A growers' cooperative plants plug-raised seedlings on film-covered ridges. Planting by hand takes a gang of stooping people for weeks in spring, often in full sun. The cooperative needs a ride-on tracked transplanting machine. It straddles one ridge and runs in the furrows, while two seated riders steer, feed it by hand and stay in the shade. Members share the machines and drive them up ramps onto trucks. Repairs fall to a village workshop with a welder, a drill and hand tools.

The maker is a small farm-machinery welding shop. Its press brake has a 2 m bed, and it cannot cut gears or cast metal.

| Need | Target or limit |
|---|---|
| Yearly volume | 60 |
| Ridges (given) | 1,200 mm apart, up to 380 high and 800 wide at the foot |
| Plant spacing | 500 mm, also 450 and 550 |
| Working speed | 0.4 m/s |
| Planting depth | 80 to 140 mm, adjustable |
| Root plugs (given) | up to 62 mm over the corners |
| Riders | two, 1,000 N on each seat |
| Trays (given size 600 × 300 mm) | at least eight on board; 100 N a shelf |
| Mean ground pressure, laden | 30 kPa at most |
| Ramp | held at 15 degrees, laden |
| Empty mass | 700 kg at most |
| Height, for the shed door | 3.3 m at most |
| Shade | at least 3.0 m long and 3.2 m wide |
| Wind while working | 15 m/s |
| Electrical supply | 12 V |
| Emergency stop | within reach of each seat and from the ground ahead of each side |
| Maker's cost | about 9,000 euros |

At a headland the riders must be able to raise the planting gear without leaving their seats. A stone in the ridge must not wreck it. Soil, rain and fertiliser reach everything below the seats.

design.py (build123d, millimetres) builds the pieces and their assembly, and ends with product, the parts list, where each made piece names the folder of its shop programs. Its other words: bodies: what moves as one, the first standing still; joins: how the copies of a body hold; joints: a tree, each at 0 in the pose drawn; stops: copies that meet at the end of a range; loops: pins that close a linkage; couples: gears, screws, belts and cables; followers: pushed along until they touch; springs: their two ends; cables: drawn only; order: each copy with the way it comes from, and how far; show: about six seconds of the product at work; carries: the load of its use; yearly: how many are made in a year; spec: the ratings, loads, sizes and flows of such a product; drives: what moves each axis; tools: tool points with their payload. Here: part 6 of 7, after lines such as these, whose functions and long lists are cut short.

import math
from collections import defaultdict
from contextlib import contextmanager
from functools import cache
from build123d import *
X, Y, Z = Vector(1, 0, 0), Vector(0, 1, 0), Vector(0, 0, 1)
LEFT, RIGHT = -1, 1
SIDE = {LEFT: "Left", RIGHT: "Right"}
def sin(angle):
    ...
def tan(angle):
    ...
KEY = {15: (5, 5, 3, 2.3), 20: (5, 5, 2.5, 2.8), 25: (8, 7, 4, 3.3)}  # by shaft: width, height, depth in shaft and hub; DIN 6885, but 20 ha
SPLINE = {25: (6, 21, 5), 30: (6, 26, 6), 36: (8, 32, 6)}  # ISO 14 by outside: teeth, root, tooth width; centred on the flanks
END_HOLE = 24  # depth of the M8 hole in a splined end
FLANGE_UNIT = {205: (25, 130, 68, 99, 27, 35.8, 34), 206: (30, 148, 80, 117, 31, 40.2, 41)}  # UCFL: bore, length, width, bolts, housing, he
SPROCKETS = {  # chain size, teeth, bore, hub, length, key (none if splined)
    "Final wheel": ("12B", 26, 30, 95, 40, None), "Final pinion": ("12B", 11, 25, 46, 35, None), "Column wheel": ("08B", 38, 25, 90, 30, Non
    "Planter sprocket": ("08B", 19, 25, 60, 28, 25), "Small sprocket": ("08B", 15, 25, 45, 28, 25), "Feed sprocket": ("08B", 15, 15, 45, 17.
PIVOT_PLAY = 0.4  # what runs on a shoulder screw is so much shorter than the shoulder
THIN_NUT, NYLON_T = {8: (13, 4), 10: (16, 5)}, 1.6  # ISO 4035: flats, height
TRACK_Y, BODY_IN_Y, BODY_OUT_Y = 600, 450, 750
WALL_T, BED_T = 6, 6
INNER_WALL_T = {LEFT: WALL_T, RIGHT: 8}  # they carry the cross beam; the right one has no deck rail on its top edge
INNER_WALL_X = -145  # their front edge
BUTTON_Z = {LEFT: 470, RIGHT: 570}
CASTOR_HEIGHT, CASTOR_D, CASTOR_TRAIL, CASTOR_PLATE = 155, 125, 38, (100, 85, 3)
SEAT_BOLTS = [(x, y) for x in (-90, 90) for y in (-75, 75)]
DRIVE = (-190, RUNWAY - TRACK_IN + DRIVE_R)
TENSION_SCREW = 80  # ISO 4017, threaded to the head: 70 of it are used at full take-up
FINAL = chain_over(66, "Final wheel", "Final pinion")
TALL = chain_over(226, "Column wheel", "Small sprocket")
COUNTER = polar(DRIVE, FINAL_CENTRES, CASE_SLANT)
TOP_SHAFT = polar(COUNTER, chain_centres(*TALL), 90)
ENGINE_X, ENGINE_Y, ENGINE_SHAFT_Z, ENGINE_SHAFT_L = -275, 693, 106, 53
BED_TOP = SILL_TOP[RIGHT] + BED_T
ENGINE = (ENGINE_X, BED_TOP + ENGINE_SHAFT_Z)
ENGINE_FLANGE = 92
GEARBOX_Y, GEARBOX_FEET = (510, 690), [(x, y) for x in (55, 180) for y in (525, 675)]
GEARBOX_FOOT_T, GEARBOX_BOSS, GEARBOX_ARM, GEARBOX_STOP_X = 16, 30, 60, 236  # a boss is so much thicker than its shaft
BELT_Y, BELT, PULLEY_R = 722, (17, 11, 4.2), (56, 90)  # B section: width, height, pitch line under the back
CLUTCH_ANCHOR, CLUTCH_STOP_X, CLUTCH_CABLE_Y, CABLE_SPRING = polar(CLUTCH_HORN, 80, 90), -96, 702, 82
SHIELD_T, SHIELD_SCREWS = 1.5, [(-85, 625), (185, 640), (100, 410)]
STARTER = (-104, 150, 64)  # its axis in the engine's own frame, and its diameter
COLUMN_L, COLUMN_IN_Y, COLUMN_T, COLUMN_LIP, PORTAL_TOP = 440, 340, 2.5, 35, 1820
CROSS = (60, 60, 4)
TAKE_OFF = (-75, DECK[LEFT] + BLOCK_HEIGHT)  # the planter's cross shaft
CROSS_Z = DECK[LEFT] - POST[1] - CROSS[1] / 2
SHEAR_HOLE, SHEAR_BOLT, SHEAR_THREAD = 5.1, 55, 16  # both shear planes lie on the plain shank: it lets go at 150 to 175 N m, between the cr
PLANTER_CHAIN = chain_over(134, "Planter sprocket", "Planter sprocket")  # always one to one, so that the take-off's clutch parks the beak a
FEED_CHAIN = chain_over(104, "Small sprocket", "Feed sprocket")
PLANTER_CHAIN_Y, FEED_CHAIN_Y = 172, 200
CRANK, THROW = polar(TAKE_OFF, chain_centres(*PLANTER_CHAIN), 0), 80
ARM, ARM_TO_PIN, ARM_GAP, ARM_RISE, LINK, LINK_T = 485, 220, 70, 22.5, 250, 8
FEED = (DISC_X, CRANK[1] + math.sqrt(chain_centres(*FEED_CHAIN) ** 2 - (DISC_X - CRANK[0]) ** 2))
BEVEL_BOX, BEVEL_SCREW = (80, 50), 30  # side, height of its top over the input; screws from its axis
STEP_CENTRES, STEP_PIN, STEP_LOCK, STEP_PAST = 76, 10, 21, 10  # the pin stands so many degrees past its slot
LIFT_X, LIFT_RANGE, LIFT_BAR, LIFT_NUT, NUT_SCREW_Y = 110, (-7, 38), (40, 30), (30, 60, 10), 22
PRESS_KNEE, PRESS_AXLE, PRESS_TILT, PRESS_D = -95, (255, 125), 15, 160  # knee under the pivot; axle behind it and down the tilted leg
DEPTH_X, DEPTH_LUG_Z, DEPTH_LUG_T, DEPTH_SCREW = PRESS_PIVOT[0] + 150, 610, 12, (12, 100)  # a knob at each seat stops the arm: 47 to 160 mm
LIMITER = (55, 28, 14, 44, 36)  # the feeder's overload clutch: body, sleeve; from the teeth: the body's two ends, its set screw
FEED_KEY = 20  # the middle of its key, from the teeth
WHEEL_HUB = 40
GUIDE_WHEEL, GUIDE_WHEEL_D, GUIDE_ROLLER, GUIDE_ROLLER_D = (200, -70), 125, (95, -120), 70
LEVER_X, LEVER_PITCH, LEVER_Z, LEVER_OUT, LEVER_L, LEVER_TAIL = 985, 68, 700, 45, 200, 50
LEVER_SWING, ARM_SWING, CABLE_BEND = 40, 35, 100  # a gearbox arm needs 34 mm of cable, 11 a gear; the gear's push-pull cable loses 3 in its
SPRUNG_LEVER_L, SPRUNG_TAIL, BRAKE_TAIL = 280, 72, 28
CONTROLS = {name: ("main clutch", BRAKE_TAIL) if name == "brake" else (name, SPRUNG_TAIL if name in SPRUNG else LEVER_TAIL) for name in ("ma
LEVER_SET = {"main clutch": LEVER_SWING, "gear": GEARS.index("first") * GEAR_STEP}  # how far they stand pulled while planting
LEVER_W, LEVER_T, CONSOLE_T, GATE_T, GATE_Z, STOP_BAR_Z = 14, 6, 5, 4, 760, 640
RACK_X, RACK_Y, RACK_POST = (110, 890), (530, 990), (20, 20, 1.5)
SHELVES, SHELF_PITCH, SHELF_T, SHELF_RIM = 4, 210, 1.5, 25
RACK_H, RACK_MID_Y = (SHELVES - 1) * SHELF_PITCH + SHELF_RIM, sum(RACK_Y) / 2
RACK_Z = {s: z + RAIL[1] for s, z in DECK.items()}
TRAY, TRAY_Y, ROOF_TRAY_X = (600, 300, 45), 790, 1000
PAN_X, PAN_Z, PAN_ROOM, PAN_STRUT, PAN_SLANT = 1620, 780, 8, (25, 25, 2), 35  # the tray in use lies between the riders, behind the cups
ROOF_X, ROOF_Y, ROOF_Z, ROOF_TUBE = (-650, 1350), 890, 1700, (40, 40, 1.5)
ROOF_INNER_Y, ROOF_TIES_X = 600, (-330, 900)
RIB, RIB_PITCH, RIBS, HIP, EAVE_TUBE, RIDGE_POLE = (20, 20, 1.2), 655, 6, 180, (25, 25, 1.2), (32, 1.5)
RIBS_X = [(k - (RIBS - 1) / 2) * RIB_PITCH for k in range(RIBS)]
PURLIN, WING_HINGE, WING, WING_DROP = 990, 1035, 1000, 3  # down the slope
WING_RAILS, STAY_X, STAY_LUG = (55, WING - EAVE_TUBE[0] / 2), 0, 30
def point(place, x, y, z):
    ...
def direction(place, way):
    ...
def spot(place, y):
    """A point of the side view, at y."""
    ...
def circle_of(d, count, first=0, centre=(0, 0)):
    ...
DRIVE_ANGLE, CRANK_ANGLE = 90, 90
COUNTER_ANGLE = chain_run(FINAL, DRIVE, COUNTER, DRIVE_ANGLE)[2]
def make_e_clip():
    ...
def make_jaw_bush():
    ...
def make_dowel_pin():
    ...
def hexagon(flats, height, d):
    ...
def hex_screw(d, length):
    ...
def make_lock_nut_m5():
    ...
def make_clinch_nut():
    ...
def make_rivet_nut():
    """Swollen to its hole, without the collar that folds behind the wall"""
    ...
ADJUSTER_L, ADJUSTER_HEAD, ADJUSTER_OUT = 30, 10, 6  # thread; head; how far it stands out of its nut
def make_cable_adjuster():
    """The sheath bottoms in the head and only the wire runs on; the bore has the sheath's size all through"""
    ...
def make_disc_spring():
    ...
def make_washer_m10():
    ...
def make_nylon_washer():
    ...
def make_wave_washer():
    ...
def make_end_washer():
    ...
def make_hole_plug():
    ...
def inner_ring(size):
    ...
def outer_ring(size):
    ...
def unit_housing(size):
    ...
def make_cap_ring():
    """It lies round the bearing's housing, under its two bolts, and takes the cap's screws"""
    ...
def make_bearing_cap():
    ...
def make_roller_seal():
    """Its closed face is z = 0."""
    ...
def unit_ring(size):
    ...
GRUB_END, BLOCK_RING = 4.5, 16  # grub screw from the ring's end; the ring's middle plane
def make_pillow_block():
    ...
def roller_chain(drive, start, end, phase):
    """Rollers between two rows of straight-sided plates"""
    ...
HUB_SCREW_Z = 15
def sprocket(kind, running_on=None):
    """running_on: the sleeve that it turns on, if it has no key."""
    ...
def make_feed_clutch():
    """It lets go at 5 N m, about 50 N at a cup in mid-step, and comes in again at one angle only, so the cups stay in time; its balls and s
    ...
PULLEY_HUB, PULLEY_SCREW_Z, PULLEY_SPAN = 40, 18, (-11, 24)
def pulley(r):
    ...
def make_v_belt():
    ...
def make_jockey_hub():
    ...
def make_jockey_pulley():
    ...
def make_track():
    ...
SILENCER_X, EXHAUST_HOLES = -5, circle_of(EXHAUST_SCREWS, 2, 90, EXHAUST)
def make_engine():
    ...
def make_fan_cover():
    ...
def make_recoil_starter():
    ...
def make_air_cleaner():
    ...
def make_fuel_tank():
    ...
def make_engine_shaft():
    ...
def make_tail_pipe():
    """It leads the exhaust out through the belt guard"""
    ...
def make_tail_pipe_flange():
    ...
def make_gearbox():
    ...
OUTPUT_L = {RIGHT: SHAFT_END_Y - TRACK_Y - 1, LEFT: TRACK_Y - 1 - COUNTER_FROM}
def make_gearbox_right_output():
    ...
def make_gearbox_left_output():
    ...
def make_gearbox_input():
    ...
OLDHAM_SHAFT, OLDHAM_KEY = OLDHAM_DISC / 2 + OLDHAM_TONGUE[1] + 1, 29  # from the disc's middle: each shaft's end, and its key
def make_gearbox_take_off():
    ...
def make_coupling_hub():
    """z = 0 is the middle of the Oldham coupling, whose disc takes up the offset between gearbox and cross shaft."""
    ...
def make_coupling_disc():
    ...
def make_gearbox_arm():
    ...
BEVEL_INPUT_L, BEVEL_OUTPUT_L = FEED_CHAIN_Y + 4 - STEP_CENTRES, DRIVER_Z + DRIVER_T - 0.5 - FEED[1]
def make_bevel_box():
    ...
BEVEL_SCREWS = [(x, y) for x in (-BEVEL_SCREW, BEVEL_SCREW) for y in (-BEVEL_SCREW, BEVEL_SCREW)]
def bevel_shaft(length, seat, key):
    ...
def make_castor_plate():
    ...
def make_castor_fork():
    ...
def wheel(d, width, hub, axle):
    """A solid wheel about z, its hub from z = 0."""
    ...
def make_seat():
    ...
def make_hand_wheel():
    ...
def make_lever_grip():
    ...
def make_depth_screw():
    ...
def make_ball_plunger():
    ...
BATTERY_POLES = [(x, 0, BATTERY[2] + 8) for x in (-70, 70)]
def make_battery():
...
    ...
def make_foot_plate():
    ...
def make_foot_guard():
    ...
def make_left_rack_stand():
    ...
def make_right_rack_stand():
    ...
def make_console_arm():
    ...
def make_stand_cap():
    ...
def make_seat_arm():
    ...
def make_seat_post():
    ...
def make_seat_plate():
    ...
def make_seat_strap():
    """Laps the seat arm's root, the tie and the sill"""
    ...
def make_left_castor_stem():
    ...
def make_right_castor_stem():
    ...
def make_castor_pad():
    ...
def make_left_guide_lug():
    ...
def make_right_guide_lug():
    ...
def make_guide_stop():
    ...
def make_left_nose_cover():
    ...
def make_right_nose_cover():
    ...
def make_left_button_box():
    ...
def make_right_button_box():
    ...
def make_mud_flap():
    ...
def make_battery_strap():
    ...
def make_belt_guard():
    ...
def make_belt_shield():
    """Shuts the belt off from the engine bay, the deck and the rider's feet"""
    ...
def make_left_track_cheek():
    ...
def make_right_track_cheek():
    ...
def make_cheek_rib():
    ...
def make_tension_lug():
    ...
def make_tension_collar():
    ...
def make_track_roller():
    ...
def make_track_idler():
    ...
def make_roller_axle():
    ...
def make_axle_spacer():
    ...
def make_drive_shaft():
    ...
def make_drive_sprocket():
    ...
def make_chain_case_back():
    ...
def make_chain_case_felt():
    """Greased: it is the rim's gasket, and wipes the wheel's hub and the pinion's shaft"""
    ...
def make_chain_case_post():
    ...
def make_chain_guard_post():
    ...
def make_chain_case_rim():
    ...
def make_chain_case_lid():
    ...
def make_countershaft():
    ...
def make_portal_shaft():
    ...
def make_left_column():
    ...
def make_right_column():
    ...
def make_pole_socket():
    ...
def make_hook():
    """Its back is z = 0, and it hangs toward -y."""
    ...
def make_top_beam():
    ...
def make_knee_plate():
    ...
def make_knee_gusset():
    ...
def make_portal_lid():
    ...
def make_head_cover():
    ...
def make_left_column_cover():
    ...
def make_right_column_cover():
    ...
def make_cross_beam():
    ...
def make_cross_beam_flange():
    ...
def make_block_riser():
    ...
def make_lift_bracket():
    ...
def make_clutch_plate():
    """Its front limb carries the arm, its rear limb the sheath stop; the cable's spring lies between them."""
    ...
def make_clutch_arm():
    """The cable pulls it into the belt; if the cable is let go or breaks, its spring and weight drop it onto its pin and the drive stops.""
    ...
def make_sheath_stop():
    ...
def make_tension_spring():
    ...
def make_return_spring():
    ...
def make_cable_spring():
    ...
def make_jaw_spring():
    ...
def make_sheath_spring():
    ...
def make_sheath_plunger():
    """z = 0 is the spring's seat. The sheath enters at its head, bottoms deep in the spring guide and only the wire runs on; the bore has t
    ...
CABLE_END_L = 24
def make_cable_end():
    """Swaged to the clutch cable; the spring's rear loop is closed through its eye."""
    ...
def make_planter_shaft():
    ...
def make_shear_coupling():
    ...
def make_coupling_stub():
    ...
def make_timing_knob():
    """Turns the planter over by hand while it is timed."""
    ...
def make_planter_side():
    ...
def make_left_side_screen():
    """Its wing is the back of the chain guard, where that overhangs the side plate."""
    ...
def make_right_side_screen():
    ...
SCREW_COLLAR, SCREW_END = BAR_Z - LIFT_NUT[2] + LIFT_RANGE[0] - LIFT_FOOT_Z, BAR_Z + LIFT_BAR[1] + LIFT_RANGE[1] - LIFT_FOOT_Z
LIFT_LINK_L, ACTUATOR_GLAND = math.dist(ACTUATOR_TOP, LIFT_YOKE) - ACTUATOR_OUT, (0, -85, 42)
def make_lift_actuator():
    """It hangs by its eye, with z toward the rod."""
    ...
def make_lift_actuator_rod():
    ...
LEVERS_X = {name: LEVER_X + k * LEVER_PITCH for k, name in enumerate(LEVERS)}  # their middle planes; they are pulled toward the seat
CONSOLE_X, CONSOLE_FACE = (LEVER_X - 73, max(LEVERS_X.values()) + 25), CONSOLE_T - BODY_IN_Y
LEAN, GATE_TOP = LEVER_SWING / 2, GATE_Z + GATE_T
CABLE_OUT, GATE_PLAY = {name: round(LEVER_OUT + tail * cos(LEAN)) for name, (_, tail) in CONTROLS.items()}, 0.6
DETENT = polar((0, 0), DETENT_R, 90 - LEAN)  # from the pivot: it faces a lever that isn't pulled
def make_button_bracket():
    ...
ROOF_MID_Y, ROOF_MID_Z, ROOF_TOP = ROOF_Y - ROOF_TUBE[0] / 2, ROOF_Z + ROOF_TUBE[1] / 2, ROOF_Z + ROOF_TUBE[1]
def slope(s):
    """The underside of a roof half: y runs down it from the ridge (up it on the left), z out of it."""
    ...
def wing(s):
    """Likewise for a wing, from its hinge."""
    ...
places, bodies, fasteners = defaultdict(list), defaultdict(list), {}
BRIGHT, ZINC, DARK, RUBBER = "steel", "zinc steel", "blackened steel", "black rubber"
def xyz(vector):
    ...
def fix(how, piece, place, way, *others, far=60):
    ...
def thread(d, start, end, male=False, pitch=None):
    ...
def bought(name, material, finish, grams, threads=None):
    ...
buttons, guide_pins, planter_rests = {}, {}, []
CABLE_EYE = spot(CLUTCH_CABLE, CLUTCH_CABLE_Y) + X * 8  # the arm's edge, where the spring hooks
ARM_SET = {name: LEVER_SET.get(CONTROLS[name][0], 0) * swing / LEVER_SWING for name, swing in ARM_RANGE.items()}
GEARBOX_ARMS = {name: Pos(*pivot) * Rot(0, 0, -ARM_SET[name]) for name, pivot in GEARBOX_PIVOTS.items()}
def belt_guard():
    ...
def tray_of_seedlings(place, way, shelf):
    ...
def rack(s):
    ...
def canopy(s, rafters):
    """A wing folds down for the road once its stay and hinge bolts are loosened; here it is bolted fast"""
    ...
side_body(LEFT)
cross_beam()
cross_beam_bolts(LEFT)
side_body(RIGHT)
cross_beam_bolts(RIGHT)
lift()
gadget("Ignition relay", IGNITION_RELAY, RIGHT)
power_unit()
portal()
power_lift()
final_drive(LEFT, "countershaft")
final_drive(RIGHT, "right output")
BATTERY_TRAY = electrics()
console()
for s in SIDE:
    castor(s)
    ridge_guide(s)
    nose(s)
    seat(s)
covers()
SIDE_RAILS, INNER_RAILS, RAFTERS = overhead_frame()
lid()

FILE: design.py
RACKS = {s: rack(s) for s in SIDE}
belt_guard()
for s in SIDE:
    canopy(s, RAFTERS[s])
    for k, shelf in enumerate(RACKS[s]):
        tray_of_seedlings(Pos(sum(RACK_X) / 2, s * TRAY_Y, RACK_Z[s] + k * SHELF_PITCH + SHELF_T), [Z * 27, Y * s * 450], shelf)
tray_of_seedlings(Pos(PAN_X, 0, PAN_Z + SHELF_T) * Rot(0, 0, 90), Z, "Tray pan-1")
fix("rests", "Seedling tray", Pos(ROOF_TRAY_X, -(ROOF_MID_Y + ROOF_INNER_Y) / 2, ROOF_TOP), [Z * 20, Y * 300, X * 700], SIDE_RAILS[LEFT], INNER_RAILS[LEFT])


# ================================================================ cables
def run(d, corners, start="frame", end="frame", finish=RUBBER, bend=None):
    """A cable through the corners, bent round each; its ends may lie on moving bodies."""
    points = [Vector(c) for c in corners]
    through = [(points[0], points[1] - points[0])]
    for before, corner, after in zip(points, points[1:], points[2:]):
        a, b = corner - before, after - corner
        reach = min((bend or 6 * d) * tan(a.get_angle(b) / 2), a.length * 0.49, b.length * 0.49)
        through += [(corner - a.normalized() * reach, a), (corner + b.normalized() * reach, b)]
    through.append((points[-1], points[-1] - points[-2]))
    return cable(d, [(body, *rest) for body, rest in zip([start] + ["frame"] * (len(through) - 2) + [end], through)], finish)


def cable(d, through, finish=RUBBER):
    return {"d": d, "finish": finish, "through": [[body, xyz(p), xyz(way.normalized())] for body, p, way in through]}


def over_portal(x):
    """Up the left column, over the lid and down the right column."""
    y, z = BODY_IN_Y + 14, PORTAL_TOP + 20
    return [(x - 130, -y, 1310), (x, -y, z), (x, y, z), (x, y, 840)]


def control_cable(k, name):
    """A Bowden cable with a PTFE liner; the gear's is a push-pull cable, with its sheath clamped and a rigid rod at each end. Each is drawn as one with its sheath"""
    (lever, tail), y, lane = CONTROLS[name], CONSOLE_FACE + CABLE_OUT[name], 8 * k
    x, edge = LEVERS_X[lever], 11 if tail == BRAKE_TAIL else 7
    corners = [(x, y, LEVER_Z + tail * sin(LEVER_SET.get(lever, 0) - LEAN) - edge), (x, y, 478 - lane)]
    if name == "throttle":
        return run(6, corners + [(475, y, 478 - lane), (465, -400, 680), (450, -470, 760), (275, -464, 900), *over_portal(405), (345, 505, 790), (300, 505, 730), (-385, 505, 730), (-385, 505, BED_TOP + 331)], name)
    behind, top = COLUMN_L + 108 - lane + 8 * (k == 0), COLUMN_L + 56 - lane  # they cross behind the portal, tied under the overhead frame
    corners += [(behind, y, 478 - lane), (top, y, ROOF_Z - 50), (top, -y, ROOF_Z - 50)]
    if name == "main clutch":
        body, end = "clutch arm", CABLE_EYE + X * (CABLE_SPRING + CABLE_END_L)
    else:
        body, end = f"{name} arm", GEARBOX_ARMS[name].position + Vector(GEARBOX_ARM * sin(ARM_SET[name]) + 6, GEARBOX_ARM, 2.5)
    return run(6, corners + [(behind + 30, -y, end.Z), (behind + 30, end.Y, end.Z), end], lever, body, bend=CABLE_BEND)


def starter_lead(pole, lane, finish):
    """10 mm2, through the left body and under the cross beam."""
    y, over, end = -585 - lane, pole.Z + 30 + lane, engine_point(-127, STARTER[0] - 16, STARTER[1] + lane)
    beam, under = TAKE_OFF[0] + lane, CROSS_Z - CROSS[1] / 2 - 5
    down = [(end.X, 425, end.Z), (end.X + 15, 390, under - 18 + lane), (beam, 345, under - 18 + lane), (beam, 280, under)]
    return run(7, [pole, (pole.X, pole.Y, over), (pole.X, y, over), (215, y, over), (165, y, end.Z + 25), (0, y, end.Z + 25), (end.X, y, end.Z),
                   *[(x, -out, z) for x, out, z in down], *down[::-1], end], finish=finish)


def lift_lead(lane, corners, end="frame"):
    """From the lift switch, along the sheath bar and down the console's front."""
    start, y, front = point(places["Lift switch"][0], 0, lane - 5, -TOGGLE_CASE[2]), CONSOLE_FACE + 10 + lane, LEVER_X - 40
    return run(7, [start, start - Z * (40 + lane), (start.X, y, STOP_BAR_Z + 8), (front, y, STOP_BAR_Z + 8), (front, y + 10, RELAY_Z + 22), *corners], end=end, bend=25)


def lacing(s):
    """Cord wound along an eave, three turns from rib to rib."""
    r, lead = 21, RIB_PITCH / 3
    turns = [wing(s) * Pos(RIBS_X[0] + RIB[0] + k * lead / 4, s * WING_RAILS[1], -EAVE_TUBE[1] / 2) * Rot(90 * k, 0, 0) for k in range(12 * (RIBS - 1) + 1)]
    return cable(4, [("frame", point(turn, 0, 0, -r), direction(turn, (lead, math.tau * r, 0))) for turn in turns], "grey plastic")


# Supply: the engine's charging coil (12 V, 7 A) feeds the regulator through the harness, and the regulator the 20 Ah battery through the 15 A fuse.
# Starter: 12 V, 60 A from the battery through its own two leads. Its solenoid (3 A) is fed through the harness by the start relay in the relay box,
# which pulls in only while the key is at start and the clutch switch sees the main clutch's lever out.
# Stop loop: 12 V, 0.15 A from the fuse through the key switch, the buttons of the left seat and nose, the harness, and the buttons of the right nose and seat,
# all normally closed, to the ignition relay beside the engine. When the loop opens, or the harness breaks, that relay earths the ignition; the low-oil switch does the same.
# Lift: 12 V, 10 A from the battery through the second fuse and the lift relay to the reversing switch, and from there to the actuator, on cores of 2.5 mm2.
# The end of the stop loop holds that relay in through the harness, so the key and every stop button cut the lift too.
# With the key off nothing draws current. There are no drivers or encoders. Leads are drawn without their plugs, ring tongues and ties
PLUS, MINUS = (point(BATTERY_TRAY, *pole) for pole in BATTERY_POLES)
GADGET_Y, (RELAY_X, RELAY_Z), REGULATOR_Z = -BODY_IN_Y - WALL_T, GADGETS["Relay box"], GADGETS["Regulator"][1]
TERMINALS = {name: point(face, 0, 0, -47) for name, face in buttons.items()}
SEAT_STOP, RIGHT_STOP = TERMINALS["seat stop button"], TERMINALS["right seat stop button"]
KEY_END, SENSOR_END = point(places["Key switch"][0], 0, 0, -40), point(places["Clutch switch"][0], 0, 0, SENSOR_L)
IGNITION, GLAND = spot(IGNITION_RELAY, BODY_IN_Y + INNER_WALL_T[RIGHT] + 30), point(places["Lift actuator"][0], *ACTUATOR_GLAND)
cables = [
    *[control_cable(k, name) for k, name in enumerate(CONTROLS)],
    starter_lead(PLUS, 0, "red rubber"),
    starter_lead(MINUS, 12, RUBBER),
    run(4, [PLUS, PLUS + Z * 35, (PLUS.X, -550, PLUS.Z + 35), (PLUS.X, -550, RELAY_Z), (PLUS.X, GADGET_Y - 42, RELAY_Z)], finish="red rubber"),
    run(4, [MINUS, MINUS + Z * 35, (MINUS.X, -550, MINUS.Z + 35), (MINUS.X, -550, REGULATOR_Z), (RELAY_X + 40, -520, REGULATOR_Z), (RELAY_X + 40, GADGET_Y - 9.6, REGULATOR_Z)]),
    run(6, [(RELAY_X, GADGET_Y - 10, REGULATOR_Z - 25), (RELAY_X, GADGET_Y - 10, RELAY_Z + 22)]),  # regulator to fuse, four cores
    run(8, [(RELAY_X - 28, GADGET_Y - 32, RELAY_Z + 10), (170, -525, RELAY_Z + 10), (5, -525, RELAY_Z + 10), (5, -525, 600), (-5, -470, 675), (115, -464, 830), *over_portal(380),
            (300, 518, 790), (240, 518, 748), (-137, 518, 748), (-137, 518, 560), (IGNITION.X, IGNITION.Y, 500), IGNITION + Z * 22], bend=32),  # harness, seven cores
    run(6, [IGNITION + Vector(-28, 8, 12), (-140, IGNITION.Y + 8, IGNITION.Z + 12), (-140, 518, ENGINE[1]), (ENGINE_X + 98, 518, ENGINE[1])]),  # ignition, charging coil and solenoid
    run(6, [(RELAY_X - 28, GADGET_Y - 32, RELAY_Z - 10), (180, -560, RELAY_Z - 10), (-450, -560, RELAY_Z - 10), (-540, -TRACK_Y, BUTTON_Z[LEFT]), TERMINALS["left stop button"]]),
    run(6, [(RELAY_X + 28, GADGET_Y - 32, RELAY_Z), (360, -520, RELAY_Z), (520, -520, RELAY_Z), (600, -412, RELAY_Z + 40), (SEAT_STOP.X, -412, RELAY_Z + 40),
            (SEAT_STOP.X, -412, 620), SEAT_STOP - Z * 45, SEAT_STOP]),
    run(6, [IGNITION + Vector(-28, 8, -12), (INNER_WALL_X, 510, IGNITION.Z - 12), (-205, 478, BED_TOP + 5), (-390, 478, BED_TOP + 5), (-425, 510, 380), (-560, 530, 450), (-630, TRACK_Y, BUTTON_Z[RIGHT]),
            TERMINALS["right stop button"]]),
    run(6, [IGNITION + X * 28, (-25, 500, IGNITION.Z), (520, 500, IGNITION.Z), (600, 440, IGNITION.Z), (RIGHT_STOP.X, 440, IGNITION.Z), RIGHT_STOP - Z * 60, RIGHT_STOP]),
    run(6, [KEY_END, KEY_END - Z * 70, (SEAT_STOP.X + 7, -412, 600), (SEAT_STOP.X + 7, -412, RELAY_Z + 32), (600, -412, RELAY_Z + 32), (520, -520, RELAY_Z - 8), (360, -520, RELAY_Z - 8),
            (RELAY_X + 28, GADGET_Y - 32, RELAY_Z - 8)]),  # key switch, four cores
    lift_lead(0, [(600, CONSOLE_FACE + 20, RELAY_Z + 22), (520, -520, RELAY_Z - 16), (360, -520, RELAY_Z - 16), (RELAY_X + 28, GADGET_Y - 32, RELAY_Z - 16)]),
    lift_lead(10, [(COLUMN_L + 5, -415, RELAY_Z + 22), (COLUMN_L + 5, -415, 1500), (COLUMN_L + 5, -200, 1560), GLAND - Y * 70, GLAND], "lift actuator"),
    run(3, [SENSOR_END, SENSOR_END - X * 22, SENSOR_END + Vector(-22, 0, -45), KEY_END + Vector(0, -6, -33), KEY_END - Y * 6]),
    run(4, [(765, -ROOF_Y - 2, ROOF_MID_Z), (RACK_X[1] - 25, 25 - RACK_Y[1], 1580), (RACK_X[1] - 2, 2 - RACK_Y[1], RACK_Z[LEFT] + RACK_H)], finish="grey plastic"),  # cord that steadies the left rack
    run(4, [(765, -ROOF_Y - 2, ROOF_MID_Z), (820, -900, 1925), (705, -920, 2070), point(slope(LEFT), 90, -PURLIN, -ROOF_TUBE[1])], finish="grey plastic"),  # its end runs on to the purlin
    *[lacing(s) for s in SIDE],
]

# ================================================================ the list of pieces
STEEL, SHEET, SHAFT, BAR, WELDABLE = "mild steel S235", "steel DC01", "steel C45", "free-cutting steel 11SMnPb30", "structural steel S355"
STAINLESS, ALUMINIUM, LIGHT_SHEET, CLOTH = "stainless steel 304", "aluminium 6061-T6", "aluminium 5052-H32", "fabric"
RED, EARTH = "#e03a1a paint", "#5f5137 paint"
WHITE, IVORY, BEIGE, SAND, KHAKI, GREY = "#f6f3ea paint", "#e6dfc8 paint", "#cdb98e paint", "#b39a6c paint", "#aaa37e paint", "#55554f paint"
PALE, GALVANISED, WEATHERED, SACKING, CANVAS = "zinc steel", "#a9aea9 paint", "#7a6a48 paint", "#e2d8bc plastic", "#e6d6b2 plastic"
UCFL205, UCFL206 = "two-bolt flange bearing UCFL205, triple-lip seals", "two-bolt flange bearing UCFL206, triple-lip seals"
UCP205 = "plummer bearing UCP205, triple-lip seals"
PETROL_ENGINE = "four-stroke petrol motor 196 cc, 4.1 kW at 3600 rpm, shaft 20 mm, with electric and recoil start, 12 V charging coil and low-oil switch"
TRANSMISSION = ("carrier gearbox 4 kW, two speeds and reverse with detents, spring-applied travel brake 200 N m, steering clutches with drum brakes, splined outputs, "
                "take-off with three detented speeds ahead of its one-position clutch, clutch arms with return springs")
FEED_CLUTCH = "synchronous ball-detent torque limiter, 5 N m, bore 15, with sprocket 08B-1, 15 teeth"
OLDHAM_COUPLING, KEY_SWITCH = "Oldham coupling 70 mm, bores 25, 180 N m, 3 mm offset", "starter key switch IP65, 22 mm, off-run-start, 12 V 15 A"
BEVEL_GEARBOX, JOCKEY_PULLEY = "right-angle gearbox 1:1, shafts 15, 20 N m", "V-groove idler pulley B, 112 mm, with ball bearing, bore 10"
CASTOR, STOP_BUTTON = "plate castor with 125 mm nylon wheel, 200 kg", "latching emergency stop switch IP65, 22 mm, 1 NC, 10 A"
ACTUATOR = "linear actuator 12 V 10 A, 2000 N, 20 mm/s, stroke 100, self-locking, with limit switches and cable gland, IP66"
LIFT_SWITCH = "reversing toggle switch (on)-off-(on), two poles, 12 V 20 A, bush M12 x 1, IP67"


def hub_thread(d, hub, z):
    return [thread(6, (0, d / 2, z), (0, hub / 2, z))]


def grub_thread(size):
    d, *_, height, ring = FLANGE_UNIT[size]
    return hub_thread(d, ring, height - GRUB_END)


def chain_entry(drive):
    size, links, _ = drive
    return bought(f"roller chain ISO 606 {size}-1, loop of {links} links", "steel", DARK, round(links * {"08B": 8.9, "12B": 22}[size]))


def sprocket_entry(kind, grams):
    size, teeth, d, hub, _, keyed = SPROCKETS[kind]
    if not keyed:
        return bought(f"sprocket {size}-1, {teeth} teeth, splined bore ISO 14, {SPLINE[d][0]} x {SPLINE[d][1]} x {d}", "steel C45", DARK, grams)
    return bought(f"sprocket {size}-1, {teeth} teeth, bore {d}, keyway {KEY[d][0]}", "steel C45", DARK, grams, hub_thread(d, hub, HUB_SCREW_Z))


def made(piece, material, finish, threads=None):
    return {"folder": piece.lower().replace(" ", "_"), "material": material, "finish": finish, **({"threads": threads} if threads else {})}


MADE = [  # piece, material, finish
    ("Left inner sill", STEEL, RED),
    ("Left outer sill", STEEL, RED),
    ("Right inner sill", STEEL, RED),
    ("Right outer sill", STEEL, RED),
    ("Left inner deck rail", STEEL, RED),
    ("Left outer deck rail", STEEL, RED),
    ("Right inner deck rail", STEEL, RED),
    ("Right outer deck rail", STEEL, RED),
    ("Cover tab", STEEL, RED),
    ("Left post", STEEL, RED),
    ("Right post", STEEL, RED),
    ("Front sill tie", STEEL, RED),
    ("Rear sill tie", STEEL, RED),
    ("Deck tie", STEEL, RED),
    ("Nose hoop", STEEL, RED),
    ("Nose floor", STEEL, RED),
    ("Nose cap", STEEL, RED),
    ("Long tread strip", STEEL, RED),
    ("Short tread strip", STEEL, RED),
    ("Left inner wall", STEEL, RED),
    ("Left outer wall", STEEL, RED),
    ("Right inner wall", STEEL, RED),
    ("Wall rib", STEEL, RED),
    ("Chain wall", SHEET, RED),
    ("Chain hatch", SHEET, IVORY),
    ("Lashing eye", STEEL, RED),
    ("Engine bed", STEEL, RED),
    ("Gearbox bed", STEEL, RED),
    ("Battery rim", STEEL, RED),
    ("Battery tray", STEEL, RED),
    ("Foot plate", STEEL, RED),
    ("Foot guard", STEEL, RED),
    ("Left rack stand", STEEL, RED),
    ("Right rack stand", STEEL, RED),
    ("Console arm", STEEL, RED),
    ("Stand cap", STEEL, RED),
    ("Seat arm", STEEL, RED),
    ("Seat post", STEEL, RED),
    ("Seat plate", WELDABLE, RED),
    ("Seat strap", STEEL, RED),
    ("Button bracket", STEEL, RED),
    ("Left castor stem", STEEL, RED),
    ("Right castor stem", STEEL, RED),
    ("Castor pad", STEEL, RED),
    ("Left guide lug", STEEL, RED),
    ("Right guide lug", STEEL, RED),
    ("Guide stop", WELDABLE, RED),
    ("Left nose cover", SHEET, WHITE),
    ("Right nose cover", SHEET, WHITE),
    ("Left button box", SHEET, KHAKI),
    ("Right button box", SHEET, KHAKI),
    ("Mud flap", SHEET, SAND),
    ("Battery strap", STEEL, ZINC),
    ("Belt guard", SHEET, WHITE),
    ("Belt shield", LIGHT_SHEET, "aluminium"),
    ("Tail pipe", STAINLESS, "stainless steel"),
    ("Tail pipe flange", STAINLESS, "stainless steel"),
    ("Left track cheek", STEEL, EARTH),
    ("Right track cheek", STEEL, EARTH),
    ("Cheek rib", STEEL, EARTH),
    ("Tension lug", STEEL, EARTH),
    ("Tension collar", BAR, ZINC),
    ("Track roller", SHAFT, EARTH),
    ("Track idler", SHAFT, EARTH),
    ("Roller axle", SHAFT, ZINC),
    ("Axle spacer", BAR, ZINC),
    ("Drive shaft", SHAFT, BRIGHT),
    ("Drive sprocket", "ductile iron", EARTH),
    ("Cap ring", STEEL, EARTH),
    ("Bearing cap", "acetal (POM)", "#e6dfc8 plastic"),
    ("Chain case back", STEEL, RED),
    ("Chain case felt", "felt", "grey felt"),
    ("Chain case post", STEEL, RED),
    ("Chain guard post", STEEL, RED),
    ("Chain case rim", SHEET, RED),
    ("Chain case lid", SHEET, RED),
    ("Countershaft", SHAFT, BRIGHT),
    ("Portal shaft", SHAFT, BRIGHT),
    ("Left column", STEEL, RED),
    ("Right column", STEEL, RED),
    ("Pole socket", STEEL, RED),
    ("Hook", SHEET, ZINC),
    ("Top beam", STEEL, RED),
    ("Knee plate", STEEL, RED),
    ("Knee gusset", STEEL, RED),
    ("Portal lid", SHEET, RED),
    ("Head cover", SHEET, RED),
    ("Left column cover", SHEET, IVORY),
    ("Right column cover", SHEET, IVORY),
    ("Cross beam", STEEL, RED),
    ("Cross beam flange", STEEL, RED),
    ("Block riser", STEEL, RED),
    ("Lift bracket", STEEL, RED),
    ("Clutch plate", STEEL, RED),
    ("Clutch arm", STEEL, ZINC),
    ("Sheath stop", STEEL, RED),
    ("Tension spring", STAINLESS, "stainless steel"),
    ("Return spring", STAINLESS, "stainless steel"),
    ("Cable spring", STAINLESS, "stainless steel"),
    ("Jaw spring", STAINLESS, "stainless steel"),
    ("Sheath spring", STAINLESS, "stainless steel"),
    ("Sheath plunger", "brass C360", "brass"),
    ("Planter shaft", SHAFT, DARK),
    ("Shear coupling", SHAFT, DARK),
    ("Coupling stub", SHAFT, DARK),
    ("Timing knob", "acetal (POM)", "#2e2622 plastic"),
    ("Planter side", STEEL, RED),
    ("Left side screen", LIGHT_SHEET, RED),
    ("Right side screen", LIGHT_SHEET, RED),
    ("Beak hood", LIGHT_SHEET, WHITE),
    ("Planter lid", SHEET, RED),
    ("Disc skirt", SHEET, RED),
    ("Shoe post", STEEL, RED),
    ("Chain shoe", "acetal (POM)", "black plastic"),
    ("Planter tie", STEEL, RED),
    ("Link hanger", STEEL, RED),
    ("Feeder bridge", STEEL, RED),
    ("Chain guard rim", LIGHT_SHEET, RED),
    ("Chain guard lid", LIGHT_SHEET, RED),
    ("Chain guard nose", LIGHT_SHEET, RED),
    ("Flap rail", STEEL, RED),
    ("Lift screw", SHAFT, BRIGHT, [thread(20, (0, 0, SCREW_COLLAR + 5), (0, 0, SCREW_END), True)]),
    ("Lift nut", "phosphor bronze", "bronze", [thread(20, (0, 0, -LIFT_NUT[2]), (0, 0, 20))]),
    ("Lift bar", STEEL, ZINC),
    ("Lift link", STEEL, GREY),
    ("Lift yoke", WELDABLE, GREY),
    ("Actuator lug", STEEL, RED),
    ("Crank housing", ALUMINIUM, "aluminium"),
    ("Crank shaft", WELDABLE, BRIGHT),
    ("Crank web", WELDABLE, BRIGHT),
    ("Crank pin", WELDABLE, BRIGHT),
    ("Bearing spacer", BAR, BRIGHT),
    ("Cam spacer", BAR, BRIGHT),
    ("Sprocket spacer", STEEL, BRIGHT),
    ("Jaw cam", "alloy steel 42CrMo4", DARK),
    ("Lower arm", WELDABLE, GREY),
    ("Upper arm", WELDABLE, GREY),
    ("Swing link", WELDABLE, GREY),
    ("Elbow plate", STEEL, GREY),
    ("Cam lever", STEEL, ZINC),
    ("Cam roller", "phosphor bronze", "bronze"),
    ("Jaw holder", STAINLESS, "stainless steel"),
    ("Beak lug", STAINLESS, "stainless steel"),
    ("Funnel", STAINLESS, "stainless steel"),
    ("Spout", STAINLESS, "stainless steel"),
    ("Front yoke", STAINLESS, "stainless steel"),
    ("Rear yoke", STAINLESS, "stainless steel"),
    ("Jaw fork", STAINLESS, "stainless steel"),
    ("Roller stud", STAINLESS, "stainless steel"),
    ("Spring stud", STAINLESS, "stainless steel"),
    ("Yoke bar", STAINLESS, "stainless steel"),
    ("Jaw horn", STAINLESS, "stainless steel"),
    ("Jaw", STAINLESS, "stainless steel"),
    ("Jaw pin", "stainless steel 420", "stainless steel"),
    ("Disc spindle", SHAFT, BRIGHT),
    ("Disc hub", ALUMINIUM, "aluminium"),
    ("Step wheel", WELDABLE, ZINC),
    ("Step driver", STEEL, ZINC),
    ("Step lock", WELDABLE, ZINC),
    ("Cup disc", STEEL, WHITE),
    ("Flap bracket", STEEL, WHITE),
    ("Flap pin", "brass C360", "brass"),
    ("Cup flap", STAINLESS, "stainless steel"),
    ("Cup", "PP", "#eeeadc plastic"),
    ("Left press arm", WELDABLE, GREY),
    ("Right press arm", WELDABLE, GREY),
    ("Press hub", STEEL, GREY),
    ("Press pivot", WELDABLE, BRIGHT),
    ("Depth lug", STEEL, RED),
    ("Guide rod", WELDABLE, PALE),

    ("Guide clamp", STEEL, PALE),
    ("Guide bracket", STEEL, PALE),
    ("Guide roller", "acetal (POM)", "#f1ead8 plastic"),
    ("Console", STEEL, WHITE),
    ("Lever lug", STEEL, WHITE),
    ("Detent lug", STEEL, WHITE),
    ("Switch lug", STEEL, WHITE, [thread(8, (0, 0, 0), (0, 0, LINK_T)), thread(8, (*DETENT, 0), (*DETENT, LINK_T), pitch=SENSOR_PITCH)]),
    ("Lever gate", STEEL, WHITE),
    ("Lever latch", STEEL, DARK),
    ("Sheath bar", STEEL, ZINC),
    ("Lever", WELDABLE, DARK),
    ("Clutch lever", WELDABLE, DARK),
    ("Gear lever", WELDABLE, DARK),
    ("Throttle lever", WELDABLE, DARK),
    ("Front bearer", STEEL, RED),
    ("Rear bearer", STEEL, RED),
    ("Rack post", STEEL, BEIGE),
    ("Stayed rack post", STEEL, BEIGE),
    ("Shelf", SHEET, BEIGE),
    ("Tray pan", SHEET, RED),
    ("Pan rib", STEEL, RED),
    ("Pan strut", STEEL, RED),
    ("Rack stay", STEEL, RED),
    ("Left sack screen", CLOTH, SACKING),
    ("Right sack screen", CLOTH, SACKING),
    ("Roof side rail", STEEL, GALVANISED),
    ("Roof end rail", STEEL, GALVANISED),
    ("Roof inner rail", STEEL, GALVANISED),
    ("Roof tie", STEEL, GALVANISED),
    ("Roof angle", STEEL, GALVANISED),
    ("Left front canopy post", STEEL, GALVANISED),
    ("Right front canopy post", STEEL, GALVANISED),
    ("Left rear canopy post", STEEL, GALVANISED),
    ("Right rear canopy post", STEEL, GALVANISED),
    ("Purlin", STEEL, WEATHERED),
    ("Ridge pole", STEEL, WEATHERED),
    ("Rafter", STEEL, WEATHERED),
    ("Hip rafter", STEEL, WEATHERED),
    ("Wing rib", STEEL, WEATHERED),
    ("Wing rail", STEEL, GALVANISED),
    ("Stay lug", STEEL, GALVANISED),
    ("Left wing stay", STEEL, GALVANISED),
    ("Right wing stay", STEEL, GALVANISED),
    ("Front pole", STEEL, GALVANISED),
    ("Pole block", STEEL, GALVANISED),
    ("Pole eye", STEEL, GALVANISED),
    ("Roof cloth", CLOTH, CANVAS),
    ("Wing cloth", CLOTH, CANVAS),
    ("Sleeve M10x40", STEEL, RED),
    ("Sleeve M8x50", STEEL, RED),
    ("Sleeve M8x40", STEEL, RED),
    ("Sleeve M6x20", STEEL, WEATHERED),
]
BOUGHT = {
    "Dowel pin": {"bought": "ISO2338 10x18"},
    "Tension screw": {"bought": f"ISO4017 M10x{TENSION_SCREW}", "finish": ZINC},
    "Shear bolt": bought("shear bolt M5 x 55, plain shank 39, class 5.6, rated to shear at 6 to 7 kN a plane", "steel, class 5.6", ZINC, 10, [thread(5, (0, 0, SHEAR_THREAD - SHEAR_BOLT), (0, 0, -SHEAR_BOLT), True)]),
    "Thin nut M8": {"bought": "ISO4035 M8", "finish": ZINC},
    "Thin nut M8x1": {"bought": "ISO4035 M8x1", "finish": ZINC},
    "Thin nut M10": {"bought": "ISO4035 M10", "finish": ZINC},
    "Lock nut M5": {"bought": "ISO7040 M5", "finish": ZINC},
    "Clinch nut": {"bought": "CLINCH M6", "finish": ZINC},
    "Rivet nut": bought("blind rivet nut M6, flat head, sheet 0.5-3, steel", "zinc steel", ZINC, 4.3, [thread(6, (0, 0, -7.5), (0, 0, -14))]),
    "Cable adjuster": bought("Bowden cable adjuster M10 x 30, zinc plated", "steel", ZINC, 16, [thread(10, (0, 0, -1.5), (0, 0, -ADJUSTER_L), True)]),
    "Disc spring": bought("disc spring DIN 2093 A, 16 x 8.2 x 0.9, 1010 N", "stainless spring steel 301", "stainless steel", 1.05),
    "Washer M10": {"bought": "ISO7089 M10", "finish": ZINC},
    "Nylon washer": {"bought": "NYLON M8"},
    "Wave washer": {"bought": "DIN137 M8"},
    "E-clip": {"bought": "DIN6799 3.2", "finish": ZINC},
    "End washer": bought("large washer DIN 440 M8, 9 x 28 x 3, zinc plated", "steel", ZINC, 13),
    "Hole plug": bought("hole plug 30 mm, flat head 35, panel 0.8 to 3.2", "PA6", "black plastic", 3),
    "Roller bearing inner ring": {"bought": "BEARING 6204"},
    "Crank bearing inner ring": {"bought": "BEARING 6205"},
    "Roller bearing outer ring": {"bought": "BEARING 6204"},
    "Crank bearing outer ring": {"bought": "BEARING 6205"},
    "Flange unit 205 housing": bought(UCFL205, "cast iron", DARK, 535),
    "Flange unit 206 housing": bought(UCFL206, "cast iron", DARK, 790),
    "Flange unit 205 ring": bought(UCFL205, "bearing steel 100Cr6", BRIGHT, 86, grub_thread(205)),
    "Flange unit 206 ring": bought(UCFL206, "bearing steel 100Cr6", BRIGHT, 140, grub_thread(206)),
    "Pillow block ring": bought(UCP205, "bearing steel 100Cr6", BRIGHT, 86, grub_thread(205)),
    "Pillow block": bought(UCP205, "cast iron", DARK, 715),
    "Final chain": chain_entry(FINAL),
    "Tall chain": chain_entry(TALL),
    "Planter chain": chain_entry(PLANTER_CHAIN),
    "Feed chain": chain_entry(FEED_CHAIN),
    "Final wheel": sprocket_entry("Final wheel", 3100),
    "Final pinion": sprocket_entry("Final pinion", 430),
    "Column wheel": sprocket_entry("Column wheel", 2050),
    "Portal sprocket": sprocket_entry("Portal sprocket", 320),
    "Planter sprocket": sprocket_entry("Planter sprocket", 600),
    "Small sprocket": sprocket_entry("Small sprocket", 303),
    "Feed sprocket": bought(FEED_CLUTCH, "steel C45", DARK, 190),
    "Feed clutch": bought(FEED_CLUTCH, "steel", DARK, 500, hub_thread(15, LIMITER[0], LIMITER[4])),
    "Coupling hub": bought(OLDHAM_COUPLING, "steel", DARK, 570, hub_thread(25, 46, OLDHAM_KEY)),
    "Coupling disc": bought(OLDHAM_COUPLING, "bronze", DARK, 390),
    "Roller seal": bought("rotary shaft seal 28 x 47 x 7, type AS with dust lip", "rubber NBR", RUBBER, 14),
    "Jaw bush": bought("flanged sintered bush 8 x 12 x 8, flange 16 x 2, oil-filled", "sintered bronze", "bronze", 4.6),
    "Depth screw": bought("star knob 50 with stud M12 x 100 and nylon locking strip", "steel", "black plastic", 123, [thread(12, (0, 0, -2), (0, 0, -DEPTH_SCREW[1]), True)]),
    "Ball plunger": bought("ball plunger M8 x 16, 60 N, with locking patch", "steel", DARK, 5, [thread(8, (0, 0, 0.4), (0, 0, 16.4), True)]),
    "Cable end": bought("swaged eye for a 2.5 mm control cable", "steel", ZINC, 9),
    "Engine pulley": bought("V-belt pulley B, 112 mm, one groove, bore 20 with keyway", "cast iron", DARK, 950, hub_thread(20, PULLEY_HUB, PULLEY_SCREW_Z)),
    "Gearbox pulley": bought("V-belt pulley B, 180 mm, one groove, bore 20 with keyway", "cast iron", DARK, 1900, hub_thread(20, PULLEY_HUB, PULLEY_SCREW_Z)),
    "V-belt": bought("cogged V-belt BX46, 17 x 11, pitch length 1215, for pulleys from 90 mm", "rubber", RUBBER, 225),
    "Jockey hub": bought(JOCKEY_PULLEY, "steel", BRIGHT, 25),
    "Jockey pulley": bought(JOCKEY_PULLEY, "steel", ZINC, 480),
    "Track": bought("rubber crawler belt 180 x 72 x 38, with steel cords and a chain of steel cores", "rubber", "#3a352c rubber", 17500),
    "Engine": bought(PETROL_ENGINE, "cast aluminium", "#4b4a45 paint", 13900, [*[thread(8, (-18, y, z), (0, y, z)) for y, z in circle_of(ENGINE_FLANGE, 4, 45, (0, ENGINE_SHAFT_Z))],
                                                                               *[thread(6, (SILENCER_X - 10, y, z), (SILENCER_X, y, z)) for y, z in EXHAUST_HOLES]]),
    "Fan cover": bought(PETROL_ENGINE, "pressed steel", "#b8281c paint", 900),
    "Recoil starter": bought(PETROL_ENGINE, "pressed steel", "#1c1c1c paint", 700),
    "Air cleaner": bought(PETROL_ENGINE, "PP", "black plastic", 500),
    "Fuel tank": bought(PETROL_ENGINE, "steel", "#b9ab86 paint", 900),
    "Engine shaft": bought(PETROL_ENGINE, "forged steel", BRIGHT, 250),
    "Gearbox": bought(TRANSMISSION, "cast aluminium", "#55524a paint", 14500, [*[thread(10, (x, y, BED_TOP), (x, y, BED_TOP + GEARBOX_FOOT_T)) for x, y in GEARBOX_FEET],
                                                                               *[thread(6, spot(p, GEARBOX_Y[1]), spot(p, GEARBOX_Y[1] - 12)) for p in SHIELD_SCREWS]]),
    "Gearbox right output": bought(TRANSMISSION, "steel", BRIGHT, 2600, [thread(8, Z * OUTPUT_L[RIGHT], Z * (OUTPUT_L[RIGHT] - END_HOLE + 2))]),
    "Gearbox left output": bought(TRANSMISSION, "steel", BRIGHT, 2800, [thread(8, Z * OUTPUT_L[LEFT], Z * (OUTPUT_L[LEFT] - END_HOLE + 2))]),
    "Gearbox input": bought(TRANSMISSION, "steel", BRIGHT, 1500),
    "Gearbox take-off": bought(TRANSMISSION, "steel", BRIGHT, 900),
    "Gearbox arm": bought(TRANSMISSION, "steel", ZINC, 35),
    "Bevel box": bought(BEVEL_GEARBOX, "cast aluminium", "aluminium", 900, [thread(6, (x, y, BEVEL_BOX[1]), (x, y, BEVEL_BOX[1] - 12)) for x, y in BEVEL_SCREWS]),
    "Bevel input": bought(BEVEL_GEARBOX, "steel", BRIGHT, 220),
    "Bevel output": bought(BEVEL_GEARBOX, "steel", BRIGHT, 150),
    "Castor plate": bought(CASTOR, "steel", "#b5825a paint", 304),
    "Castor fork": bought(CASTOR, "steel", KHAKI, 430),
    "Castor wheel": bought(CASTOR, "PA6", "#b9ae80 plastic", 305),
    "Guide wheel": bought("solid wheel 125 x 32, bore 12, hub 39.6, plain bearing, nylon with rubber tread, 90 kg", "PA6", "black plastic", 330),
    "Press wheel": bought("solid wheel 160 x 36, bore 12, hub 39.6, plain bearing, nylon with rubber tread, 120 kg", "PA6", "#9a9a94 plastic", 620),
    "Seat": bought("pan seat 420 wide, moulded shell, four M8 inserts on 180 x 150", "HDPE", "#1e1e1c plastic", 3200, [thread(8, (x, y, 0), (x, y, 16)) for x, y in SEAT_BOLTS]),
    "Hand wheel": bought("hand wheel DIN 950, 160 mm, bore 16, cross-drilled", "aluminium", "black paint", 520),
    "Lever grip": bought("push-on grip for flat bar 14 x 6", "rubber", "#e8501e rubber", 14),
    "Battery": bought("sealed lead battery 12 V 20 Ah", "ABS", "#a9aba6 plastic", 6000),
    "Regulator": bought("rectifier regulator 12 V 7 A", "aluminium", "aluminium", 180),
    "Relay box": bought("sealed box with two 15 A blade fuses and two 12 V 30 A relays, for starter and lift", "PA6", "black plastic", 150),
    "Ignition relay": bought("sealed junction box with 12 V 30 A change-over relay", "PA6", "black plastic", 110),
    "Key switch": bought(KEY_SWITCH, "zinc", "black plastic", 60, [thread(22, (0, 0, -13), (0, 0, -0.5), True, 1.5)]),
    "Key switch nut": bought(KEY_SWITCH, "PA6", "grey plastic", 4, [thread(22, (0, 0, 0), (0, 0, 6), False, 1.5)]),
    "Lift actuator": bought(ACTUATOR, "cast aluminium", "aluminium", 1750),
    "Lift actuator rod": bought(ACTUATOR, "stainless steel 304", "stainless steel", 400),
    "Lift switch": bought(LIFT_SWITCH, "PA6", "black plastic", 30, [thread(12, (0, 0, 0.5), (0, 0, TOGGLE_BUSH), True, 1)]),
    "Lift switch nut": bought(LIFT_SWITCH, "brass", "chrome", 1.5, [thread(12, (0, 0, 0), (0, 0, TOGGLE_NUT[1]), False, 1)]),
    "Clutch switch": bought("inductive proximity sensor M8 x 1, 2 mm, normally open, 12 V 0.2 A, IP67", "stainless steel 304", "stainless steel", 10, [thread(8, (0, 0, 0), (0, 0, SENSOR_L), True, SENSOR_PITCH)]),
    "Stop button body": bought(STOP_BUTTON, "PA6", "black plastic", 14, [thread(22, (0, 0, -13), (0, 0, -0.5), True, 1.5)]),
    "Stop button head": bought(STOP_BUTTON, "PA6", "#e8452c plastic", 14),
    "Stop button nut": bought(STOP_BUTTON, "PA6", "grey plastic", 4, [thread(22, (0, 0, 0), (0, 0, 6), False, 1.5)]),
    "Stop button contacts": bought(STOP_BUTTON, "PA6", "grey plastic", 17),
    "Battery pad": bought("self-adhesive foam pad 25 x 60 x 6, closed cell", "foam", "black rubber", 1.5),
    "Tube plug": bought("push-in plug for tube 32 x 1.5", "rubber EPDM", RUBBER, 5),
    "Cable tie": {**bought("black cable tie 4.8 x 160, UV-stabilised nylon", "PA6", "black plastic", 0.9), "flexible": True},
    "Seedling tray": {**bought("cell tray 600 x 300, filled with compost", "PS", "#1b1c20 plastic", 2200), "prop": True},
    "Seedlings": {**bought("tobacco seedlings, one tray", "plant", "#4f8a34 plastic", 600), "prop": True},
}


def placed(piece, shape):
    return [place * shape for place in places[piece]]


if __name__ == "__main__":
    assembly = Compound(children=[
        *placed("Dowel pin", make_dowel_pin()),  # Dowel pin
        *placed("Tension screw", hex_screw(10, TENSION_SCREW)),  # Tension screw
        *placed("Shear bolt", hex_screw(5, SHEAR_BOLT)),  # Shear bolt
        *placed("Thin nut M8", hexagon(*THIN_NUT[8], 8)),  # Thin nut M8
        *placed("Thin nut M8x1", hexagon(*THIN_NUT[8], 8)),  # Thin nut M8x1
        *placed("Thin nut M10", hexagon(*THIN_NUT[10], 10)),  # Thin nut M10
        *placed("Lock nut M5", make_lock_nut_m5()),  # Lock nut M5
        *placed("Clinch nut", make_clinch_nut()),  # Clinch nut
        *placed("Rivet nut", make_rivet_nut()),  # Rivet nut
        *placed("Cable adjuster", make_cable_adjuster()),  # Cable adjuster
        *placed("Disc spring", make_disc_spring()),  # Disc spring
        *placed("Washer M10", make_washer_m10()),  # Washer M10
        *placed("Nylon washer", make_nylon_washer()),  # Nylon washer
        *placed("Wave washer", make_wave_washer()),  # Wave washer
        *placed("E-clip", make_e_clip()),  # E-clip
        *placed("End washer", make_end_washer()),  # End washer
        *placed("Hole plug", make_hole_plug()),  # Hole plug
        *placed("Roller bearing inner ring", inner_ring(6204)),  # Roller bearing inner ring
        *placed("Crank bearing inner ring", inner_ring(6205)),  # Crank bearing inner ring
        *placed("Roller bearing outer ring", outer_ring(6204)),  # Roller bearing outer ring
        *placed("Crank bearing outer ring", outer_ring(6205)),  # Crank bearing outer ring
        *placed("Flange unit 205 housing", unit_housing(205)),  # Flange unit 205 housing
        *placed("Flange unit 206 housing", unit_housing(206)),  # Flange unit 206 housing
        *placed("Flange unit 205 ring", unit_ring(205)),  # Flange unit 205 ring
        *placed("Flange unit 206 ring", unit_ring(206)),  # Flange unit 206 ring
        *placed("Pillow block ring", unit_ring(205)),  # Pillow block ring
        *placed("Pillow block", make_pillow_block()),  # Pillow block
        *placed("Final chain", roller_chain(FINAL, DRIVE, COUNTER, DRIVE_ANGLE)),  # Final chain
        *placed("Tall chain", roller_chain(TALL, COUNTER, TOP_SHAFT, COUNTER_ANGLE)),  # Tall chain
        *placed("Planter chain", roller_chain(PLANTER_CHAIN, CRANK, TAKE_OFF, CRANK_ANGLE)),  # Planter chain
        *placed("Feed chain", roller_chain(FEED_CHAIN, CRANK, FEED, CRANK_ANGLE)),  # Feed chain
        *placed("Final wheel", sprocket("Final wheel")),  # Final wheel
        *placed("Final pinion", sprocket("Final pinion")),  # Final pinion
        *placed("Column wheel", sprocket("Column wheel")),  # Column wheel
        *placed("Portal sprocket", sprocket("Portal sprocket")),  # Portal sprocket
        *placed("Planter sprocket", sprocket("Planter sprocket")),  # Planter sprocket
        *placed("Small sprocket", sprocket("Small sprocket")),  # Small sprocket
        *placed("Feed sprocket", sprocket("Feed sprocket", LIMITER[1])),  # Feed sprocket
        *placed("Feed clutch", make_feed_clutch()),  # Feed clutch
        *placed("Coupling hub", make_coupling_hub()),  # Coupling hub
        *placed("Coupling disc", make_coupling_disc()),  # Coupling disc
        *placed("Roller seal", make_roller_seal()),  # Roller seal
        *placed("Jaw bush", make_jaw_bush()),  # Jaw bush
        *placed("Depth screw", make_depth_screw()),  # Depth screw
        *placed("Ball plunger", make_ball_plunger()),  # Ball plunger
        *placed("Cable end", make_cable_end()),  # Cable end
        *placed("Engine pulley", pulley(PULLEY_R[0])),  # Engine pulley
        *placed("Gearbox pulley", pulley(PULLEY_R[1])),  # Gearbox pulley
        *placed("V-belt", make_v_belt()),  # V-belt
        *placed("Jockey hub", make_jockey_hub()),  # Jockey hub
        *placed("Jockey pulley", make_jockey_pulley()),  # Jockey pulley
        *placed("Track", make_track()),  # Track
        *placed("Engine", make_engine()),  # Engine
        *placed("Fan cover", make_fan_cover()),  # Fan cover
        *placed("Recoil starter", make_recoil_starter()),  # Recoil starter
        *placed("Air cleaner", make_air_cleaner()),  # Air cleaner
        *placed("Fuel tank", make_fuel_tank()),  # Fuel tank
        *placed("Engine shaft", make_engine_shaft()),  # Engine shaft
        *placed("Gearbox", make_gearbox()),  # Gearbox
        *placed("Gearbox right output", make_gearbox_right_output()),  # Gearbox right output
        *placed("Gearbox left output", make_gearbox_left_output()),  # Gearbox left output
        *placed("Gearbox input", make_gearbox_input()),  # Gearbox input
        *placed("Gearbox take-off", make_gearbox_take_off()),  # Gearbox take-off
        *placed("Gearbox arm", make_gearbox_arm()),  # Gearbox arm
        *placed("Bevel box", make_bevel_box()),  # Bevel box
        *placed("Bevel input", bevel_shaft(BEVEL_INPUT_L, FEED_CHAIN_Y - STEP_CENTRES - FEED_KEY, 20)),  # Bevel input
        *placed("Bevel output", bevel_shaft(BEVEL_OUTPUT_L, BEVEL_OUTPUT_L - 7, 12)),  # Bevel output
        *placed("Castor plate", make_castor_plate()),  # Castor plate
        *placed("Castor fork", make_castor_fork()),  # Castor fork
        *placed("Castor wheel", wheel(CASTOR_D, 37, 43.6, 10.2)),  # Castor wheel
        *placed("Guide wheel", wheel(GUIDE_WHEEL_D, 32, WHEEL_HUB - PIVOT_PLAY, 12.2)),  # Guide wheel
        *placed("Press wheel", wheel(PRESS_D, 36, WHEEL_HUB - PIVOT_PLAY, 12.2)),  # Press wheel
        *placed("Seat", make_seat()),  # Seat
        *placed("Hand wheel", make_hand_wheel()),  # Hand wheel
        *placed("Lever grip", make_lever_grip()),  # Lever grip
        *placed("Battery", make_battery()),  # Battery
        *placed("Regulator", make_regulator()),  # Regulator
        *placed("Relay box", make_relay_box()),  # Relay box
        *placed("Ignition relay", make_relay_box()),  # Ignition relay
        *placed("Key switch", make_key_switch()),  # Key switch
        *placed("Key switch nut", make_stop_button_nut()),  # Key switch nut
        *placed("Lift actuator", make_lift_actuator()),  # Lift actuator
        *placed("Lift actuator rod", make_lift_actuator_rod()),  # Lift actuator rod
        *placed("Lift switch", make_lift_switch()),  # Lift switch
        *placed("Lift switch nut", hexagon(*TOGGLE_NUT, 12)),  # Lift switch nut
        *placed("Clutch switch", make_clutch_switch()),  # Clutch switch
        *placed("Stop button body", make_stop_button_body()),  # Stop button body
        *placed("Stop button head", make_stop_button_head()),  # Stop button head
        *placed("Stop button nut", make_stop_button_nut()),  # Stop button nut
        *placed("Stop button contacts", make_stop_button_contacts()),  # Stop button contacts
        *placed("Battery pad", make_battery_pad()),  # Battery pad
        *placed("Tube plug", make_tube_plug()),  # Tube plug
        *placed("Cable tie", make_cable_tie()),  # Cable tie
        *placed("Seedling tray", make_seedling_tray()),  # Seedling tray
        *placed("Seedlings", make_seedlings()),  # Seedlings
        *placed("Left inner sill", make_left_inner_sill()),  # Left inner sill
        *placed("Left outer sill", make_left_outer_sill()),  # Left outer sill
        *placed("Right inner sill", make_right_inner_sill()),  # Right inner sill
        *placed("Right outer sill", make_right_outer_sill()),  # Right outer sill
        *placed("Left inner deck rail", make_left_inner_deck_rail()),  # Left inner deck rail
        *placed("Left outer deck rail", make_left_outer_deck_rail()),  # Left outer deck rail
        *placed("Right inner deck rail", make_right_inner_deck_rail()),  # Right inner deck rail
        *placed("Right outer deck rail", make_right_outer_deck_rail()),  # Right outer deck rail
        *placed("Cover tab", make_cover_tab()),  # Cover tab
        *placed("Left post", make_left_post()),  # Left post
        *placed("Right post", make_right_post()),  # Right post
        *placed("Front sill tie", make_front_sill_tie()),  # Front sill tie
        *placed("Rear sill tie", make_rear_sill_tie()),  # Rear sill tie
        *placed("Deck tie", make_deck_tie()),  # Deck tie
        *placed("Nose hoop", make_nose_hoop()),  # Nose hoop
        *placed("Nose floor", make_nose_floor()),  # Nose floor
        *placed("Nose cap", make_nose_cap()),  # Nose cap
        *placed("Long tread strip", make_long_tread_strip()),  # Long tread strip
        *placed("Short tread strip", make_short_tread_strip()),  # Short tread strip
        *placed("Left inner wall", make_left_inner_wall()),  # Left inner wall
        *placed("Left outer wall", make_left_outer_wall()),  # Left outer wall
        *placed("Right inner wall", make_right_inner_wall()),  # Right inner wall
        *placed("Wall rib", make_wall_rib()),  # Wall rib
        *placed("Chain wall", make_chain_wall()),  # Chain wall
        *placed("Chain hatch", make_chain_hatch()),  # Chain hatch
        *placed("Lashing eye", make_lashing_eye()),  # Lashing eye
        *placed("Engine bed", make_engine_bed()),  # Engine bed
        *placed("Gearbox bed", make_gearbox_bed()),  # Gearbox bed
        *placed("Battery rim", make_battery_rim()),  # Battery rim
        *placed("Battery tray", make_battery_tray()),  # Battery tray
        *placed("Foot plate", make_foot_plate()),  # Foot plate
        *placed("Foot guard", make_foot_guard()),  # Foot guard
        *placed("Left rack stand", make_left_rack_stand()),  # Left rack stand
        *placed("Right rack stand", make_right_rack_stand()),  # Right rack stand
        *placed("Console arm", make_console_arm()),  # Console arm
        *placed("Stand cap", make_stand_cap()),  # Stand cap
        *placed("Seat arm", make_seat_arm()),  # Seat arm
        *placed("Seat post", make_seat_post()),  # Seat post
        *placed("Seat plate", make_seat_plate()),  # Seat plate
        *placed("Seat strap", make_seat_strap()),  # Seat strap
        *placed("Button bracket", make_button_bracket()),  # Button bracket
        *placed("Left castor stem", make_left_castor_stem()),  # Left castor stem
        *placed("Right castor stem", make_right_castor_stem()),  # Right castor stem
        *placed("Castor pad", make_castor_pad()),  # Castor pad
        *placed("Left guide lug", make_left_guide_lug()),  # Left guide lug
        *placed("Right guide lug", make_right_guide_lug()),  # Right guide lug
        *placed("Guide stop", make_guide_stop()),  # Guide stop
        *placed("Left nose cover", make_left_nose_cover()),  # Left nose cover
        *placed("Right nose cover", make_right_nose_cover()),  # Right nose cover
        *placed("Left button box", make_left_button_box()),  # Left button box
        *placed("Right button box", make_right_button_box()),  # Right button box
        *placed("Mud flap", make_mud_flap()),  # Mud flap
        *placed("Battery strap", make_battery_strap()),  # Battery strap
        *placed("Belt guard", make_belt_guard()),  # Belt guard
        *placed("Belt shield", make_belt_shield()),  # Belt shield
        *placed("Tail pipe", make_tail_pipe()),  # Tail pipe
        *placed("Tail pipe flange", make_tail_pipe_flange()),  # Tail pipe flange
        *placed("Left track cheek", make_left_track_cheek()),  # Left track cheek
        *placed("Right track cheek", make_right_track_cheek()),  # Right track cheek
        *placed("Cheek rib", make_cheek_rib()),  # Cheek rib
        *placed("Tension lug", make_tension_lug()),  # Tension lug
        *placed("Tension collar", make_tension_collar()),  # Tension collar
        *placed("Track roller", make_track_roller()),  # Track roller
        *placed("Track idler", make_track_idler()),  # Track idler
        *placed("Roller axle", make_roller_axle()),  # Roller axle
        *placed("Axle spacer", make_axle_spacer()),  # Axle spacer
        *placed("Drive shaft", make_drive_shaft()),  # Drive shaft
        *placed("Drive sprocket", make_drive_sprocket()),  # Drive sprocket
        *placed("Cap ring", make_cap_ring()),  # Cap ring
        *placed("Bearing cap", make_bearing_cap()),  # Bearing cap
        *placed("Chain case back", make_chain_case_back()),  # Chain case back
        *placed("Chain case felt", make_chain_case_felt()),  # Chain case felt
        *placed("Chain case post", make_chain_case_post()),  # Chain case post
        *placed("Chain guard post", make_chain_guard_post()),  # Chain guard post
        *placed("Chain case rim", make_chain_case_rim()),  # Chain case rim
        *placed("Chain case lid", make_chain_case_lid()),  # Chain case lid
        *placed("Countershaft", make_countershaft()),  # Countershaft
        *placed("Portal shaft", make_portal_shaft()),  # Portal shaft
        *placed("Left column", make_left_column()),  # Left column
        *placed("Right column", make_right_column()),  # Right column
        *placed("Pole socket", make_pole_socket()),  # Pole socket
        *placed("Hook", make_hook()),  # Hook
        *placed("Top beam", make_top_beam()),  # Top beam
        *placed("Knee plate", make_knee_plate()),  # Knee plate
        *placed("Knee gusset", make_knee_gusset()),  # Knee gusset
        *placed("Portal lid", make_portal_lid()),  # Portal lid
        *placed("Head cover", make_head_cover()),  # Head cover
        *placed("Left column cover", make_left_column_cover()),  # Left column cover
        *placed("Right column cover", make_right_column_cover()),  # Right column cover
        *placed("Cross beam", make_cross_beam()),  # Cross beam
        *placed("Cross beam flange", make_cross_beam_flange()),  # Cross beam flange
        *placed("Block riser", make_block_riser()),  # Block riser
        *placed("Lift bracket", make_lift_bracket()),  # Lift bracket
        *placed("Clutch plate", make_clutch_plate()),  # Clutch plate
        *placed("Clutch arm", make_clutch_arm()),  # Clutch arm
        *placed("Sheath stop", make_sheath_stop()),  # Sheath stop
        *placed("Tension spring", make_tension_spring()),  # Tension spring
        *placed("Return spring", make_return_spring()),  # Return spring
        *placed("Cable spring", make_cable_spring()),  # Cable spring
        *placed("Jaw spring", make_jaw_spring()),  # Jaw spring
        *placed("Sheath spring", make_sheath_spring()),  # Sheath spring
        *placed("Sheath plunger", make_sheath_plunger()),  # Sheath plunger
        *placed("Planter shaft", make_planter_shaft()),  # Planter shaft
        *placed("Shear coupling", make_shear_coupling()),  # Shear coupling
        *placed("Coupling stub", make_coupling_stub()),  # Coupling stub
        *placed("Timing knob", make_timing_knob()),  # Timing knob
        *placed("Planter side", make_planter_side()),  # Planter side
        *placed("Left side screen", make_left_side_screen()),  # Left side screen
        *placed("Right side screen", make_right_side_screen()),  # Right side screen
